To: Design
From: Engineering manager
Subject: Kick-off, 1U 24-port blank keystone patch panel

Cabling installers want a panel sold without jacks, so that they can fit the jacks each job calls for. It fills one unit of a 19-inch rack, takes 24 keystone jacks in one row and holds their cables behind. We expect to sell 50,000 a year.

**Fits**
- One EIA-310 unit, 44.45 mm high.
- Our existing rack ears. They lie on body sides 442.4 mm apart, with two M4 screws a side, 25 mm apart about mid-height and 42.5 mm behind the face. Screw tips may stand 6 mm inside the body.
- Keystone jacks: nose 14.5 x 16 mm, fixed rib below, springy latch above. They grip edges 1.5 mm thick and 19.3 to 19.8 mm apart, 8 mm behind the face. Jacks reach 40 mm behind the face.

**Targets**
- At most 90 mm deep, to clear the vertical cable managers, with 30 mm of free cable between jack and first tie.
- At most 750 g without jacks.
- A plug pushed in with 40 N moves its port by no more than 1 mm.
- 25 N of cable, spread across the width, tied or lying loose, leaves no permanent bend and brings nothing down onto the unit below.
- All metal parts bonded to the mounting screws at under 0.1 ohm, plus an M4 point for a bonding lead.
- Plastics rated V-0. Use is indoors, in dry cabinets.
- One jack can be changed from the rear without moving its neighbours. The cable support comes out rearwards with the panel mounted and jacks in place, using one common hand tool.
- Factory cost of 6 euros or less.

**Our shop**
We are a sheet-metal works with a small moulding room. Its presses take nothing longer than 250 mm, and we have no labour for dressing seams by hand.

# The design

**What the memo comes down to**

Three things pull against each other: 24 jack catches well behind a thin face, a face that stays stiff with 24 holes in it, and a cable support that comes out past fitted jacks. I design for 50 N on a port and 30 N of cable, above the memo's 40 N and 25 N. Sizes behind the face are measured from its front surface.

**Decisions**

1. **Steel face, plastic catches.** A one-piece moulded panel would be 442 mm long, and the presses stop at 250 mm. Catches folded from the face do not work either: the two edges stand 19.5 mm apart, wider than a 16.5 mm window is high, and only 3.2 mm of sheet is left between windows. So a folded steel housing carries the loads, and moulded carriers hold the jacks.

2. **Two banks of twelve.** At 18 mm pitch the row fits between the sides, with 20 mm between the two middle ports. Each bank has one carrier, 217.2 mm long. Both are the same piece, so one mould serves. Smaller carriers would mean more pieces to press in. Windows are 14.8 x 16.5 mm, or about 14.74 x 16.44 mm under 30 microns of paint, and pass the 14.5 x 16 mm nose.

3. **A housing with open corners.** It is 1 mm DC01, 442.4 mm wide and 43.7 mm high. Apart from four tongues below, the long flanges are 9 mm deep and stop short of the carriers' rear faces, so they do not cover the jacks' latches. The front 12 mm of each side is stepped down to 41.3 mm, and the long flanges lap over it with a 0.2 mm seam. Nothing is welded or dressed there.

4. **Carriers that snap in.** Screws would cost parts and time. Each carrier has six barbs, which stand 0.75 mm past the flanges' inner faces and enter slots.
   - Each barb sits on a rail 1.5 mm thick with 32.8 mm of free length. In polycarbonate (E about 2,300 MPa), 0.75 mm of bend takes 192 x 2,300 x 2.3 x 0.75 / 32.8³ = 22 N.
   - Six barbs on 25° ramps, with friction, need a push of about 115 N, which both hands can give without a tool.
   - Their square backs take the plug's push. The ramps touch the slots' front edges, which hold the barbs back about 0.1 mm, so one barb alone would see 50 / (0.65 x 4) = 19 MPa.
   - Four pips press on the back of the face and bow the frame by 0.15 mm, which takes out the rattle.

5. **The face needs help.** The windows leave two strips 13.6 mm high, each with a 9 mm flange, together about 290 mm⁴. Held only at its ends, the face would give 40 x 440³ / (48 x 210,000 x 290) = 1.2 mm, before the carrier's own give. That rules out the lightest cable support, two arms and a bar, which adds nothing to the face. I use a tray whose floor is clamped to the bottom flange, so face and floor bend as one beam.

6. **A tray with a kerb.** A flat floor in 1.5 mm sheet has only about 10 mm⁴. With half of 30 N on its rear edge it would sag 7.5 mm, and the next unit is 0.75 mm below. A kerb 8 mm high raises the section to about 180 mm⁴ and cuts the sag to about 0.5 mm, with the plain floor beyond its ends counted. A 2 mm tray would add about 100 g and use up the mass allowance. The side walls are 7 mm high, so they pass 0.35 mm under the tips of the rack's screws.

7. **A tray that slides out.** Screws driven from below could not be reached in a full rack.
   - Four slotted tongues slide onto M4 studs in the bottom flange. Their turned-up tips ride onto the flange's own tongues.
   - At the rear, each wall hooks over a 3 mm pin inside the housing's side.
   - Two turns lift a nut 1.4 mm, enough for the tip, which rises about 1 mm. The nuts stay on.
   - With 30 N on the bar, each pin carries 30 x 61.25 / 38 / 2 = 24 N.

8. **A 6 mm tie bar.** It runs between lugs on the tray's walls. With free ends, 30 N spread along it gives 30 x 430.4 / 8 / 21.2 = 76 MPa. A 4 mm bar would reach 257 MPa and leave only 0.5 mm of steel around an M3 thread. Its front is 74 mm behind the face, which leaves 34 mm of free cable. The lugs are worked harder, to about 210 MPa by my estimate, so the tray is S355 and not the housing's soft steel.

9. **Earth through the fastenings.** Tongues, bar seats and the holes for studs and bushes stay free of paint. Toothed nuts bite into bare steel. Dry indoor use allows these bare faces; paint, zinc or chrome covers the other steel. A fifth stud, at the tray's right rear, takes the bonding lead.

**How each piece is made**

- **Housing:** pierced, notched and side-folded in a progressive die, which the volume pays for. The long flanges follow on the brake, then paint. Slots keep 2.9 mm clear of the bends.
- **Tray:** progressive die, with 1.5 mm inside radii; painted with the bonding faces masked.
- **Carriers:** V-0 polycarbonate in a two-plate mould. All undercuts are shaped to release front or rear, so there are no slides to pay for. Frame, pockets and cells have 0.5° of draft.
- **Tie bar:** free-cutting steel 11SMnPb30, sawn, faced, drilled, tapped and chrome-plated.
- **Bought:** four M4 clinch bushes, five M4 x 8 clinch studs, five toothed nuts, two weld pins, two M3 x 8 countersunk screws with locking patch.

**Order of assembly**

1. Weld the two pins into the housing, and paint it.
2. Press in the four bushes and four studs.
3. Lower each carrier in front of the pin, then push it forward until it snaps. Gaps in its lower rail pass the studs; upside down, the unbroken upper rail meets them.
4. Press the earth stud into the tray, fit its nut, and screw the bar between the lugs.
5. Slide the tray in from behind, then fit and tighten its four nuts.

**Check against the memo**

| Target | Verdict |
| --- | --- |
| One rack unit | Met: 43.7 mm |
| Existing ears | Met: 442.4 mm wide, M4 bushes on the given pattern |
| Keystone jacks | Met: edges 19.5 mm apart, 1.5 mm thick, 8 mm behind the face |
| Depth 90 mm, free cable 30 mm | Met: 81.5 mm and 34 mm |
| Mass 750 g | Met: about 650 g |
| Port gives 1 mm at 40 N | To be tested; I estimate 0.3 mm in the face and up to 0.65 mm in the carrier at 50 N |
| 25 N of cable | To be tested; at 30 N I estimate 210 MPa in the lugs, below the yield of S355, and 0.5 mm of floor sag in a gap of 0.75 mm |
| Bond under 0.1 ohm | To be tested |
| M4 bonding point | Met: an M4 x 8 stud, 2.8 mm of it above its nut |
| V-0 plastic | Not shown yet: the grade must be listed V-0 at 1.5 mm or thinner, as the rails and catches are, and is to be named before release |
| Jack changed alone | Met in layout: each has its own pocket and latch; the end jacks have less room to tilt, over the tray's walls, and are to be tried |
| Support out rearwards | Met in layout with hook-and-loop ties, as a 7 mm spanner is then the only tool; its reach over the bar is to be tried. Open with plastic ties, which need a cutter as well: the manager is to say whether we specify hook-and-loop |
| Presses and seams | Met: 217.2 mm carriers, no dressed seams |
| 6 euros | Not costed; served by the slide-free mould, one carrier used twice and open corners. Material, bought parts, labour and tooling share are to be added up before release |

Weak spots I accept:
- A single pull on the middle of the bar starts to bend the lugs at about 34 N, and the bar itself near 100 N. Both are estimates.
- The bare 1 mm sides start to bend at about 30 N, pushed sideways at the bushes. More needs the ears or the rack's sides against them.
- The bar's screw heads stand 0.2 mm proud, because the lug is too thin for a deeper countersink. They sit behind the housing's sides, and 3.3 mm inside the line of their inner faces.

design.py (build123d, millimetres) builds the pieces and their assembly, and ends with product, the parts list, where each made piece names the folder of its shop programs. Its other words: bodies: what moves as one, the first standing still; joins: how the copies of a body hold; order: each copy with the way it comes from, and how far; stands: false if it is held, hung or bolted down; mounted: what a wall, door or bench holds; carries: the load of its use; yearly: how many are made in a year; spec: the ratings, loads, sizes and flows of such a product; tools: tool points with their payload.

FILE: design.py
"""1U 24-port blank keystone patch panel with a cable tray and tie bar."""
from math import copysign, radians, tan
from build123d import *

# Housing. EIA-310, 1U: 43.7 high in a unit of 44.45, and it passes between posts 450 apart.
WIDTH, DEPTH, HEIGHT = 442.4, 63.5, 43.7
SHEET, BEND = 1.0, 0.8
LIP = 9.0                                   # depth of the top and bottom flanges
STEP, SEAM = 12.0, 0.2                      # the side flanges step back where the long flanges lap them
SIDE_CORNER, CORNER = 5.0, 0.5
PORTS, PITCH, BANK_X = 12, 18.0, 109.0      # ports in a bank, their pitch, the middle of each bank
WINDOW_W, WINDOW_H = 14.8, 16.5             # keystone: takes a nose of 14.5 x 16
SNAP_PITCH, SLOT_Y = 81.0, 5.5
SLOT_L, SLOT_W = 5.0, 1.6
LOWER_PITCH = 89.0                          # six more slots in the bottom flange, nearer the end ports
BUSH_Y, BUSH_PITCH, BUSH_HOLE = 42.5, 25.0, 5.4
MARK_W, MARK_DEPTH = 0.4, 0.2               # depth line, by which the panel is set in its rack
MARK_CLEAR = 0.8                            # the coined line stops short of holes and edges

# Carrier. Keystone: 14.9 between dividers, 19.5 between retention bars 1.5 thick, 8 behind the face.
CARRIER_DEPTH = 8.5
WALL, DRAFT = 2.2, 0.5
RAIL_T, RAIL_SPAN = 1.5, 35.0               # the springy length of rail that carries a barb
RAIL_PLAY, FACE_PLAY, END_PLAY = 0.25, 0.3, 0.4   # to each flange, to the face, at each end
PIP_D, PRELOAD = 1.5, 0.15                  # four pips bow the frame so far, and keep the barbs on the slots' rear edges
PORT_W, CATCH_GAP, CATCH_T, LEAD_IN = 14.9, 19.5, 1.5, 0.6
RIB_ROOM, LATCH_ROOM = 1.7, 3.0             # recesses for the jack's fixed rib and its latch
BARB_H, BARB_LAND, BARB_RAMP = 1.0, 0.2, 25.0
BARB_L = (4.0, 4.8, 4.0)                    # the middle pair alone sets the carrier sideways

# Cable tray and tie bar. The support is 433.8 wide over the bar's screws.
TRAY_W, TRAY_D, TRAY_H = 433.4, 71.5, 17.0
TRAY_SHEET, TRAY_BEND = 1.5, 1.5
TRAY_Y, LUG_W, TRAY_CORNER = 10.0, 8.5, 1.0
WALL_H = 7.0                                              # passes under the end jacks and the tips of the rack's screws
FLOOR_FRONT, FLOOR_REAR, ARM_W = 28.0, 64.0, 8.0          # the floor's edges, and the strip left along each wall
KERB_L, KERB_Y, KERB_H = 366.0, 69.0, 8.0                 # the turned-up rear edge stiffens the floor
SINK_D, SINK_HOLE = 5.9, 3.7                              # the sheet takes no deeper cone, so the heads stand 0.2 proud
BAR_D, BAR_CHAMFER = 6.0, 0.3
THREAD, THREAD_PITCH = 3.0, 0.5
TAP_DEPTH, DRILL_DEPTH, MOUTH = 8.0, 11.0, 3.4
HEAD_D, HEAD_H = 5.5, 1.65                                # ISO 7046 M3
BAR_SCREW_L = 8.0

# The tray slides in from behind. Its tongues are clamped on the bottom flange's, so that the floor backs the face
# and the face carries the floor; its walls hook over pins in the side flanges, and are free there sideways.
STUD_D, STUD_PITCH, STUD_L = 4.0, 0.7, 8.0                # ISO metric M4
STUD_Y, STUD_SPAN, STUD_EDGE = 16.0, 108.0, 7.0           # two studs a bank, each between two ports
NUT_H, WASHER_T = 3.2, 0.5
TONGUE_W, TONGUE_CORNER = 40.0, 2.0
JOGGLE_Y, TIP_Y, RAMP = 24.0, 12.5, 20.0                  # the tray's tongues step up one sheet, and their tips turn up
FORK_W, FUNNEL = 4.6, 4.0                                 # an open slot for each stud
PIN_D, PIN_L, PIN_Y, PIN_PLAY = 3.0, 8.0, 54.0, 0.4
HOOK_Y, HOOK_L, HOOK_H, HOOK_LEAD = 48.5, 8.5, 14.5, 1.5
# Earth bond: the tongues, the bar's seats and the holes of studs and bushes are left bare of paint, and the nuts are toothed.
EARTH_X, EARTH_Y = 198.0, 56.0                            # a fifth stud, on a bare pad, takes a bonding lead

MID = HEIGHT / 2
FOLD = BEND + SHEET
INSIDE = WIDTH / 2 - SHEET
STEP_H = HEIGHT - 2 * (SHEET + SEAM)
BANKS = (-BANK_X, BANK_X)
BUSH_Z = (MID - BUSH_PITCH / 2, MID + BUSH_PITCH / 2)
MARKS = list(zip([0] + [z + BUSH_HOLE / 2 for z in BUSH_Z], [z - BUSH_HOLE / 2 for z in BUSH_Z] + [HEIGHT]))
STUDS = [bank + side * STUD_SPAN / 2 for bank in BANKS for side in (-1, 1)]
PARTING = SLOT_Y + SLOT_W / 2 - SHEET                      # the backs of the barbs
POCKET_DEPTH = CARRIER_DEPTH - CATCH_T
SILL = -WINDOW_H / 2                                       # the lower bar lies level with the window's sill
FLOOR, ROOF = SILL - RIB_ROOM, SILL + CATCH_GAP + LATCH_ROOM
RAIL_TOP = MID - SHEET - RAIL_PLAY
# Open cells (x, length, from y, to y) behind the snap rails
CELLS = ([(n * SNAP_PITCH / 2, SNAP_PITCH - RAIL_SPAN if n % 2 else RAIL_SPAN, ROOF + WALL, RAIL_TOP - RAIL_T) for n in (-2, -1, 0, 1, 2)]
         + [(n * LOWER_PITCH, RAIL_SPAN, RAIL_T - RAIL_TOP, FLOOR - WALL) for n in (-1, 0, 1)])
TRAY_REAR = TRAY_Y + TRAY_D
BAR_L = TRAY_W - 2 * TRAY_SHEET
BAR_Y, BAR_Z = TRAY_REAR - LUG_W / 2, TRAY_H - LUG_W / 2
JAW_Z, THROAT_Y = WALL_H + PIN_PLAY + PIN_D, PIN_Y + PIN_D / 2 + 2 * PIN_PLAY
# A wall's rim (y, z), from its lead-in, round the hook, to the lug
RIM = [(TRAY_Y, WALL_H - HOOK_LEAD), (TRAY_Y + 2 * HOOK_LEAD, WALL_H), (THROAT_Y, WALL_H), (THROAT_Y, JAW_Z),
       (HOOK_Y + 2 * HOOK_LEAD, JAW_Z), (HOOK_Y, JAW_Z + HOOK_LEAD), (HOOK_Y, HOOK_H), (HOOK_Y + HOOK_L, HOOK_H),
       (HOOK_Y + HOOK_L + HOOK_H - WALL_H, WALL_H), (TRAY_REAR - LUG_W, WALL_H)]
# The underside of a tray's tongue (y, z), from its root to its tip
TONGUE = [(FLOOR_FRONT, 0), (JOGGLE_Y + SHEET / tan(radians(RAMP)), 0), (JOGGLE_Y, SHEET), (TIP_Y, SHEET),
          (TRAY_Y, SHEET + (TIP_Y - TRAY_Y) * tan(radians(RAMP)))]
HEAD_PROUD = HEAD_H - (SINK_D - THREAD) / 2
TAP_DRILL = THREAD - THREAD_PITCH
DRILL_POINT = 0.3 * TAP_DRILL
ON_BASE = (Align.CENTER, Align.MIN)


def channel(width, legs, sheet, bend):
    """Section of a folded channel, its back on the x axis."""
    with BuildSketch() as section:
        RectangleRounded(width, 3 * legs, bend + sheet, align=ON_BASE)
        offset(amount=-sheet, mode=Mode.SUBTRACT)
        Rectangle(width, legs, align=ON_BASE, mode=Mode.INTERSECT)
    return section.sketch


def tongue_outline(root, tip):
    """A tongue that stands out from an edge at y = root, rounded into that edge."""
    with BuildSketch() as outline:
        with Locations((0, (root + tip) / 2)):
            Rectangle(TONGUE_W, abs(tip - root))
        with Locations((0, root + copysign(0.5, root - tip))):
            Rectangle(TONGUE_W + 3 * TONGUE_CORNER, 1)
        fillet(outline.vertices().filter_by(lambda corner: abs(corner.X) < TONGUE_W / 2 + 1), TONGUE_CORNER)
    return outline.sketch


def make_housing():
    with BuildPart() as housing:
        # Face, with its four bends
        with BuildSketch(Plane.XY.offset(MID)):
            add(channel(WIDTH, FOLD, SHEET, BEND))
        extrude(amount=MID - FOLD, both=True)
        with BuildSketch(Plane((0, 0, MID), x_dir=(0, 0, -1), z_dir=(1, 0, 0))):
            add(channel(HEIGHT, FOLD, SHEET, BEND))
        extrude(amount=WIDTH / 2 - FOLD, both=True)
        # Top and bottom flanges, slotted for the carriers' snaps
        for z, pitch in ((HEIGHT - SHEET, SNAP_PITCH), (0, LOWER_PITCH)):
            with BuildSketch(Plane.XY.offset(z)) as lip:
                with Locations((0, FOLD)):
                    Rectangle(WIDTH, LIP - FOLD, align=ON_BASE)
                fillet(lip.vertices().group_by(Axis.Y)[-1], CORNER)
                with Locations([(x, SLOT_Y) for x in BANKS]), GridLocations(pitch, 0, 3, 1):
                    Rectangle(SLOT_L, SLOT_W, mode=Mode.SUBTRACT)
            extrude(amount=SHEET)
        # Tongues of the bottom flange, each with a hole for its stud
        with BuildSketch():
            with Locations([(x, 0) for x in STUDS]):
                add(tongue_outline(LIP, STUD_Y + STUD_EDGE))
            with Locations([(x, STUD_Y) for x in STUDS]):
                Circle(STUD_D / 2, mode=Mode.SUBTRACT)
        extrude(amount=SHEET)
        # Side flanges
        with BuildSketch(Plane.YZ.offset(INSIDE), Plane.YZ.offset(-WIDTH / 2)) as side:
            with Locations(((FOLD + STEP) / 2, MID)):
                Rectangle(STEP - FOLD, STEP_H)
            with Locations(((STEP + DEPTH) / 2, MID)):
                Rectangle(DEPTH - STEP, HEIGHT)
            fillet(side.vertices().group_by(Axis.X)[1], CORNER)
            fillet(side.vertices().group_by(Axis.X)[-1], SIDE_CORNER)
            with Locations([(BUSH_Y, z) for z in BUSH_Z]):
                Circle(BUSH_HOLE / 2, mode=Mode.SUBTRACT)
        extrude(amount=SHEET)
        # Depth lines
        for low, high in MARKS:
            with Locations((0, BUSH_Y, (low + high) / 2)), GridLocations(WIDTH, 0, 2, 1):
                Box(2 * MARK_DEPTH, MARK_W, high - low - 2 * MARK_CLEAR, mode=Mode.SUBTRACT)
        # Keystone windows
        with BuildSketch(Plane.XZ):
            with Locations([(x, MID) for x in BANKS]), GridLocations(PITCH, 0, PORTS, 1):
                RectangleRounded(WINDOW_W, WINDOW_H, CORNER)
        extrude(amount=-SHEET, mode=Mode.SUBTRACT)
    return housing.part


def make_carrier():
    """Twelve ports. z runs back from the steel face; y is up, from the middle of the windows."""
    ports = GridLocations(PITCH, 0, PORTS, 1).local_locations
    with BuildPart() as carrier:
        # Port frame between two snap rails, drafted both ways from the parting. Gaps in the lower rail
        # pass the studs, which stop a carrier that is upside down
        with BuildSketch(Plane.XY.offset(PARTING)) as outline:
            with Locations((0, FLOOR - WALL)):
                Rectangle(2 * (BANK_X - END_PLAY), ROOF - FLOOR + 2 * WALL, align=ON_BASE)
            for x, length, low, high in CELLS:
                with Locations((x, (low + high) / 2)):
                    Rectangle(length + WALL, high - low + 2 * RAIL_T)
        extrude(amount=CARRIER_DEPTH - PARTING, taper=DRAFT)
        extrude(outline.sketch, amount=FACE_PLAY - PARTING, taper=DRAFT)
        front = carrier.edges().group_by(Axis.Z)[0].group_by(Axis.Y)
        chamfer(front[0] + front[-1], BEND)
        # Open cells leave each rail free to spring between its ribs
        with BuildSketch():
            for x, length, low, high in CELLS:
                with Locations((x, low)):
                    RectangleRounded(length - WALL, high - low, WALL / 2, align=ON_BASE)
        extrude(amount=CARRIER_DEPTH, taper=DRAFT, mode=Mode.SUBTRACT)
        # Pockets for the jacks, open toward the face
        with BuildSketch(Plane.XY.offset(POCKET_DEPTH)):
            with Locations((0, FLOOR)), Locations(ports):
                RectangleRounded(PORT_W, ROOF - FLOOR, CORNER, align=ON_BASE)
        extrude(amount=-POCKET_DEPTH, taper=-DRAFT, mode=Mode.SUBTRACT)
        # Openings between the retention bars, with a lead-in for rib and latch
        with BuildSketch(*[Plane.YZ.offset(port.position.X) for port in ports]):
            with Locations((SILL + CATCH_GAP / 2, POCKET_DEPTH)):
                Rectangle(CATCH_GAP, CATCH_T, align=ON_BASE)
            with Locations((SILL + CATCH_GAP / 2, CARRIER_DEPTH - LEAD_IN)):
                Polygon((-CATCH_GAP / 2, 0), (CATCH_GAP / 2, 0), (CATCH_GAP / 2 + LEAD_IN, LEAD_IN),
                        (-CATCH_GAP / 2 - LEAD_IN, LEAD_IN), align=None)
        extrude(amount=PORT_W / 2, both=True, mode=Mode.SUBTRACT)
        # Barbs: a ramp in front, a square back, and behind it a pad that bears on the flange
        root, pad, tip = RAIL_TOP - RAIL_PLAY, RAIL_TOP + RAIL_PLAY, RAIL_TOP + BARB_H
        toe = PARTING - BARB_LAND - (tip - root) / tan(radians(BARB_RAMP))
        heel = pad - (CARRIER_DEPTH - PARTING) * tan(radians(DRAFT))
        for n, length in zip((-1, 0, 1), BARB_L):
            with BuildSketch(Plane.YZ.offset(n * SNAP_PITCH), Plane.YZ.rotated((0, 0, 180)).offset(n * LOWER_PITCH)):
                Polygon((root, toe), (tip, PARTING - BARB_LAND), (tip, PARTING), (pad, PARTING),
                        (heel, CARRIER_DEPTH), (root, CARRIER_DEPTH), align=None)
            extrude(amount=length / 2, both=True)
        # Pips press on the back of the face, midway between the barbs
        with BuildSketch(Plane.XY.offset(FACE_PLAY)):
            with Locations((0, (ROOF + FLOOR) / 2)), GridLocations(SNAP_PITCH, ROOF - FLOOR + WALL, 2, 2):
                Circle(PIP_D / 2)
        extrude(amount=-FACE_PLAY - PRELOAD)
    return carrier.part


def tray_tongue():
    with BuildPart() as tongue:
        # The underside is the outside of the first and last bends, and the inside of the second
        with BuildSketch(Plane.YZ):
            with BuildLine() as underside:
                FilletPolyline(TONGUE, radius=(TRAY_BEND + TRAY_SHEET, TRAY_BEND, TRAY_BEND + TRAY_SHEET))
                offset(underside.wire(), TRAY_SHEET, side=Side.RIGHT)
            make_face()
        extrude(amount=TONGUE_W, both=True)
        # Outline, with a funnel that leads the stud into its slot
        with BuildSketch():
            add(tongue_outline(FLOOR_FRONT, TRAY_Y))
            with Locations((0, TRAY_Y)):
                Trapezoid(FORK_W + 2 * FUNNEL, FUNNEL, 45, align=ON_BASE, mode=Mode.SUBTRACT)
                SlotCenterToCenter(2 * (STUD_Y - TRAY_Y) - (FORK_W - STUD_D), FORK_W, rotation=90, mode=Mode.SUBTRACT)
        extrude(amount=WALL_H, mode=Mode.INTERSECT)
    return tongue.part


def make_tray():
    fold = TRAY_BEND + TRAY_SHEET
    with BuildPart() as tray:
        # Floor, with its two bends; its edges are cut back between the arms
        with BuildSketch(Plane.XZ.offset(-TRAY_Y)):
            add(channel(TRAY_W, fold, TRAY_SHEET, TRAY_BEND))
        extrude(amount=-TRAY_D)
        with BuildSketch() as plan:
            with Locations((0, TRAY_Y)):
                Rectangle(TRAY_W, TRAY_D, align=ON_BASE)
            for low, high in ((TRAY_Y, FLOOR_FRONT), (FLOOR_REAR, TRAY_REAR)):
                with Locations((0, low)):
                    Rectangle(TRAY_W - 2 * ARM_W, high - low, align=ON_BASE, mode=Mode.SUBTRACT)
            fillet(plan.vertices().filter_by_position(Axis.X, -BAR_L / 2, BAR_L / 2), TONGUE_CORNER)
            with Locations((0, FLOOR_REAR)):
                Rectangle(KERB_L, KERB_Y - fold - FLOOR_REAR, align=ON_BASE)
            fillet(plan.vertices().filter_by_position(Axis.X, -KERB_L / 2, KERB_L / 2).group_by(Axis.Y)[0], TRAY_CORNER)
            with Locations((EARTH_X, EARTH_Y)):
                Circle(STUD_D / 2, mode=Mode.SUBTRACT)
        extrude(amount=fold, mode=Mode.INTERSECT)
        # Kerb
        with BuildSketch(Plane.YZ):
            with Locations((FLOOR_REAR, 0)):
                add(channel(2 * (KERB_Y - FLOOR_REAR), KERB_H, TRAY_SHEET, TRAY_BEND))
                Rectangle(KERB_Y - FLOOR_REAR, KERB_H, align=Align.MIN, mode=Mode.INTERSECT)
        extrude(amount=KERB_L / 2, both=True)
        fillet(tray.edges().filter_by(Axis.Y).group_by(Axis.Z)[-1], TONGUE_CORNER)
        # Tongues
        with Locations([(x, 0) for x in STUDS]):
            add(tray_tongue())
        # Walls, each with a hook for the pin and a lug for the bar
        with BuildSketch(Plane.YZ.offset(BAR_L / 2), Plane.YZ.offset(-TRAY_W / 2)) as wall:
            Polygon((TRAY_Y, fold), (BAR_Y, fold), (BAR_Y, WALL_H), *reversed(RIM), align=None)
            with Locations((BAR_Y, fold)):
                Rectangle(LUG_W, BAR_Z - fold, align=ON_BASE)
            with Locations((BAR_Y, BAR_Z)):
                Circle(LUG_W / 2)
            fillet([v for v in wall.vertices() if any((Vector(v) - Vector(p)).length < 0.01 for p in RIM)], TRAY_CORNER)
        extrude(amount=TRAY_SHEET)
        with Locations(Plane.YZ.offset(TRAY_W / 2) * Pos(BAR_Y, BAR_Z), Plane.ZY.offset(TRAY_W / 2) * Pos(BAR_Z, BAR_Y)):
            CounterSinkHole(SINK_HOLE / 2, SINK_D / 2, TRAY_SHEET, 90)
    return tray.part


def make_tie_bar():
    with BuildPart() as bar:
        Cylinder(BAR_D / 2, BAR_L)
        chamfer(bar.edges().filter_by(GeomType.CIRCLE), BAR_CHAMFER)
        with Locations(Rot(X=0), Rot(X=180)), Locations((0, 0, BAR_L / 2)):
            CounterSinkHole(THREAD / 2, MOUTH / 2, TAP_DEPTH, 90)
            Hole(TAP_DRILL / 2, DRILL_DEPTH)
            with Locations((0, 0, -DRILL_DEPTH - DRILL_POINT / 2)):
                Cone(0, TAP_DRILL / 2, DRILL_POINT, mode=Mode.SUBTRACT)
    return bar.part


def make_side_bush():
    """Self-clinching nut, ISO metric M4, for a rack ear or a rack's side screw."""
    with BuildPart() as bush:
        with BuildSketch():
            Circle(7.9 / 2)
        extrude(amount=2)
        with BuildSketch():
            Circle(BUSH_HOLE / 2)
        extrude(amount=-0.9)
        Hole(4 / 2)
    return bush.part


def make_stud():
    """Self-clinching stud; its head lies flush in the underside of the sheet."""
    with BuildPart() as stud:
        with BuildSketch():
            Circle(STUD_D / 2)
        extrude(amount=STUD_L)
        chamfer(stud.edges().sort_by(Axis.Z)[-1], 0.45)
    return stud.part


def make_toothed_nut():
    """Hexagon nut with a captive toothed washer, which bites into bare steel."""
    with BuildPart() as nut:
        with BuildSketch():
            Circle(7 / 2)
            with PolarLocations(3.5, 10):
                Rectangle(1.2, 1.2)
        extrude(amount=WASHER_T)
        with BuildSketch(Plane.XY.offset(WASHER_T)):
            RegularPolygon(7 / 2, 6, major_radius=False)
        extrude(amount=NUT_H)
        Hole(STUD_D / 2)
    return nut.part


def make_weld_pin():
    """Holds the rear of the tray up and down, and leaves it free sideways."""
    with BuildPart() as pin:
        with BuildSketch():
            Circle(4.5 / 2)
        extrude(amount=0.8)
        with BuildSketch():
            Circle(PIN_D / 2)
        extrude(amount=PIN_L)
    return pin.part


def make_bar_screw():
    rim, shank = HEAD_D / 2, THREAD / 2
    with BuildPart() as screw:
        with BuildSketch(Plane.XZ):
            Polygon((0, 0), (0, -BAR_SCREW_L), (shank, -BAR_SCREW_L), (shank, -HEAD_H), (rim, rim - shank - HEAD_H), (rim, 0), align=None)
        revolve()
        # Cross recess
        with BuildSketch(Plane.XZ, Plane.YZ):
            Polygon((-1.5, 0), (-0.5, -1.6), (0.5, -1.6), (1.5, 0), align=None)
        extrude(amount=0.3, both=True, mode=Mode.SUBTRACT)
    return screw.part


def inward(half_width, places):
    """Places on the left and then the right side, with z toward the middle of the panel."""
    return [Location((side * half_width, y, z), (0, -90 * side, 0)) for side in (-1, 1) for y, z in places]


if __name__ == "__main__":
    carrier, bush, pin, bar_screw = make_carrier(), make_side_bush(), make_weld_pin(), make_bar_screw()
    stud, nut = make_stud(), make_toothed_nut()
    assembly = Compound(children=[
        Location() * make_housing(),  # Housing-1
        *[place * pin for place in inward(INSIDE, [(PIN_Y, JAW_Z - PIN_D / 2)])],  # Weld pin
        *[place * bush for place in inward(INSIDE, [(BUSH_Y, z) for z in BUSH_Z])],  # Side bush
        *[Location((x, STUD_Y, 0)) * stud for x in STUDS],  # Stud
        *[Location((x, SHEET, MID), (-90, 0, 180)) * carrier for x in BANKS],  # Keystone carrier
        Location() * make_tray(),  # Cable tray-1
        Location((EARTH_X, EARTH_Y, 0)) * stud,  # Stud-5
        Location((0, BAR_Y, BAR_Z), (0, 90, 0)) * make_tie_bar(),  # Tie bar-1
        *[place * Rot(X=180) * bar_screw for place in inward(TRAY_W / 2 + HEAD_PROUD, [(BAR_Y, BAR_Z)])],  # Bar screw
        *[Location((x, STUD_Y, SHEET + TRAY_SHEET)) * nut for x in STUDS],  # Toothed nut
        Location((EARTH_X, EARTH_Y, TRAY_SHEET)) * nut,  # Toothed nut-5
    ])

LEFT, RIGHT, REAR, ABOVE, BELOW = [-1, 0, 0], [1, 0, 0], [0, 1, 0], [0, 0, 1], [0, 0, -1]
BUSHES = [f"Side bush-{n}" for n in (1, 2, 3, 4)]
*TRAY_STUDS, EARTH_STUD = [f"Stud-{n}" for n in range(1, 6)]
*TRAY_NUTS, EARTH_NUT = [f"Toothed nut-{n}" for n in range(1, 6)]
SIDES = ((1, RIGHT), (2, LEFT))  # each side's copy, and the way that it comes from inside
CARRIERS = ["Keystone carrier-1", "Keystone carrier-2"]

product = {
    "name": "1U 24-port blank keystone patch panel",
    "yearly": 50000,
    "pieces": {
        "Housing": {"folder": "housing", "material": "steel DC01", "finish": "#b6b6b9 paint"},
        "Keystone carrier": {"folder": "carrier", "material": "PC V0", "finish": "black plastic"},
        "Cable tray": {"folder": "tray", "material": "structural steel S355", "finish": "#b6b6b9 paint"},
        "Tie bar": {"folder": "tie_bar", "material": "free-cutting steel 11SMnPb30", "finish": "chrome"},
        "Side bush": {"bought": "CLINCH M4", "finish": "zinc steel"},
        "Weld pin": {"bought": "ISO 13918 UT weld pin 3x8", "material": "cold-heading steel C10C", "finish": "#b6b6b9 paint"},
        "Bar screw": {"bought": "ISO 7046 countersunk cross-recess screw M3x8 with locking patch", "material": "cold-heading steel C10C", "finish": "zinc steel",
                      "threads": [{"male": True, "d": THREAD, "pitch": THREAD_PITCH, "from": [0, 0, -HEAD_H], "to": [0, 0, -BAR_SCREW_L]}]},
        "Stud": {"bought": "STUD M4x8", "finish": "zinc steel"},
        "Toothed nut": {"bought": "keps nut M4 with captive toothed washer", "material": "cold-heading steel C10C", "finish": "zinc steel",
                        "threads": [{"male": False, "d": STUD_D, "pitch": STUD_PITCH, "from": [0, 0, WASHER_T], "to": [0, 0, WASHER_T + NUT_H]}]},
    },
    "bodies": {"panel": ["Housing-1"]},
    "joins": [
        *[[f"Weld pin-{n}", "Housing-1", "weld"] for n, _ in SIDES],  # capacitor-discharge stud welds, before painting
        *[[copy, "Housing-1", "press"] for copy in BUSHES + TRAY_STUDS],  # clinched: the sheet flows into a groove in the shank
        [EARTH_STUD, "Cable tray-1", "press"],  # clinched likewise
        *[[carrier, "Housing-1", "snap"] for carrier in CARRIERS],
    ],

    "order": [
        {"put": ["Housing-1"]},
        *[{"put": [f"Weld pin-{n}"], "from": way, "travel": 20} for n, way in SIDES],
        {"put": BUSHES[:2], "from": RIGHT, "travel": 20},  # after painting, into masked holes
        {"put": BUSHES[2:], "from": LEFT, "travel": 20},
        {"put": TRAY_STUDS, "from": BELOW, "travel": 15},
        *[{"put": [carrier], "path": [[0, 30, 0], [0, 0, 50]]} for carrier in CARRIERS],  # lowered in front of the pin, then pushed home
        {"group": "support", "steps": [
            {"put": ["Cable tray-1"]},
            {"put": [EARTH_STUD], "from": BELOW, "travel": 15},
            {"put": [EARTH_NUT], "from": ABOVE, "travel": 15},
            {"put": ["Tie bar-1"], "from": ABOVE, "travel": 20},
            {"put": ["Bar screw-1"], "from": LEFT, "travel": 15},
            {"put": ["Bar screw-2"], "from": RIGHT, "travel": 15},
        ]},
        {"put": ["@support"], "from": REAR, "travel": 70},
        {"put": TRAY_NUTS, "from": ABOVE, "travel": 45},  # in the rack, a spanner reaches them over the bar; two turns free the tray
    ],
    "carries": [{"on": ["Tie bar-1"], "newtons": 30}, {"on": ["Cable tray-1"], "newtons": 30}],  # cables, tied along the bar or lying on the floor
    "stands": False,
    "mounted": BUSHES,  # by rack ears or a rack's side screws
    "spec": {
        "size": [WIDTH, TRAY_REAR, HEIGHT],
        "grams": 650,
        "watts": 0,
        "mates": [["Housing-1", "keystone hole"], ["Side bush-1", "M4"], [EARTH_STUD, "M4"]],
        "swap": {"pull": [0, -1, 0], "grip": "Housing-1", "tools": True},  # the screws undone are the rack's own
        "loads": [{"on": CARRIERS[1], "newtons": 50, "way": REAR,  # a plug pushed into the jack nearest the middle
                   "at": [BANK_X - (PORTS - 1) * PITCH / 2, SHEET + POCKET_DEPTH, MID + SILL]}],
    },
}
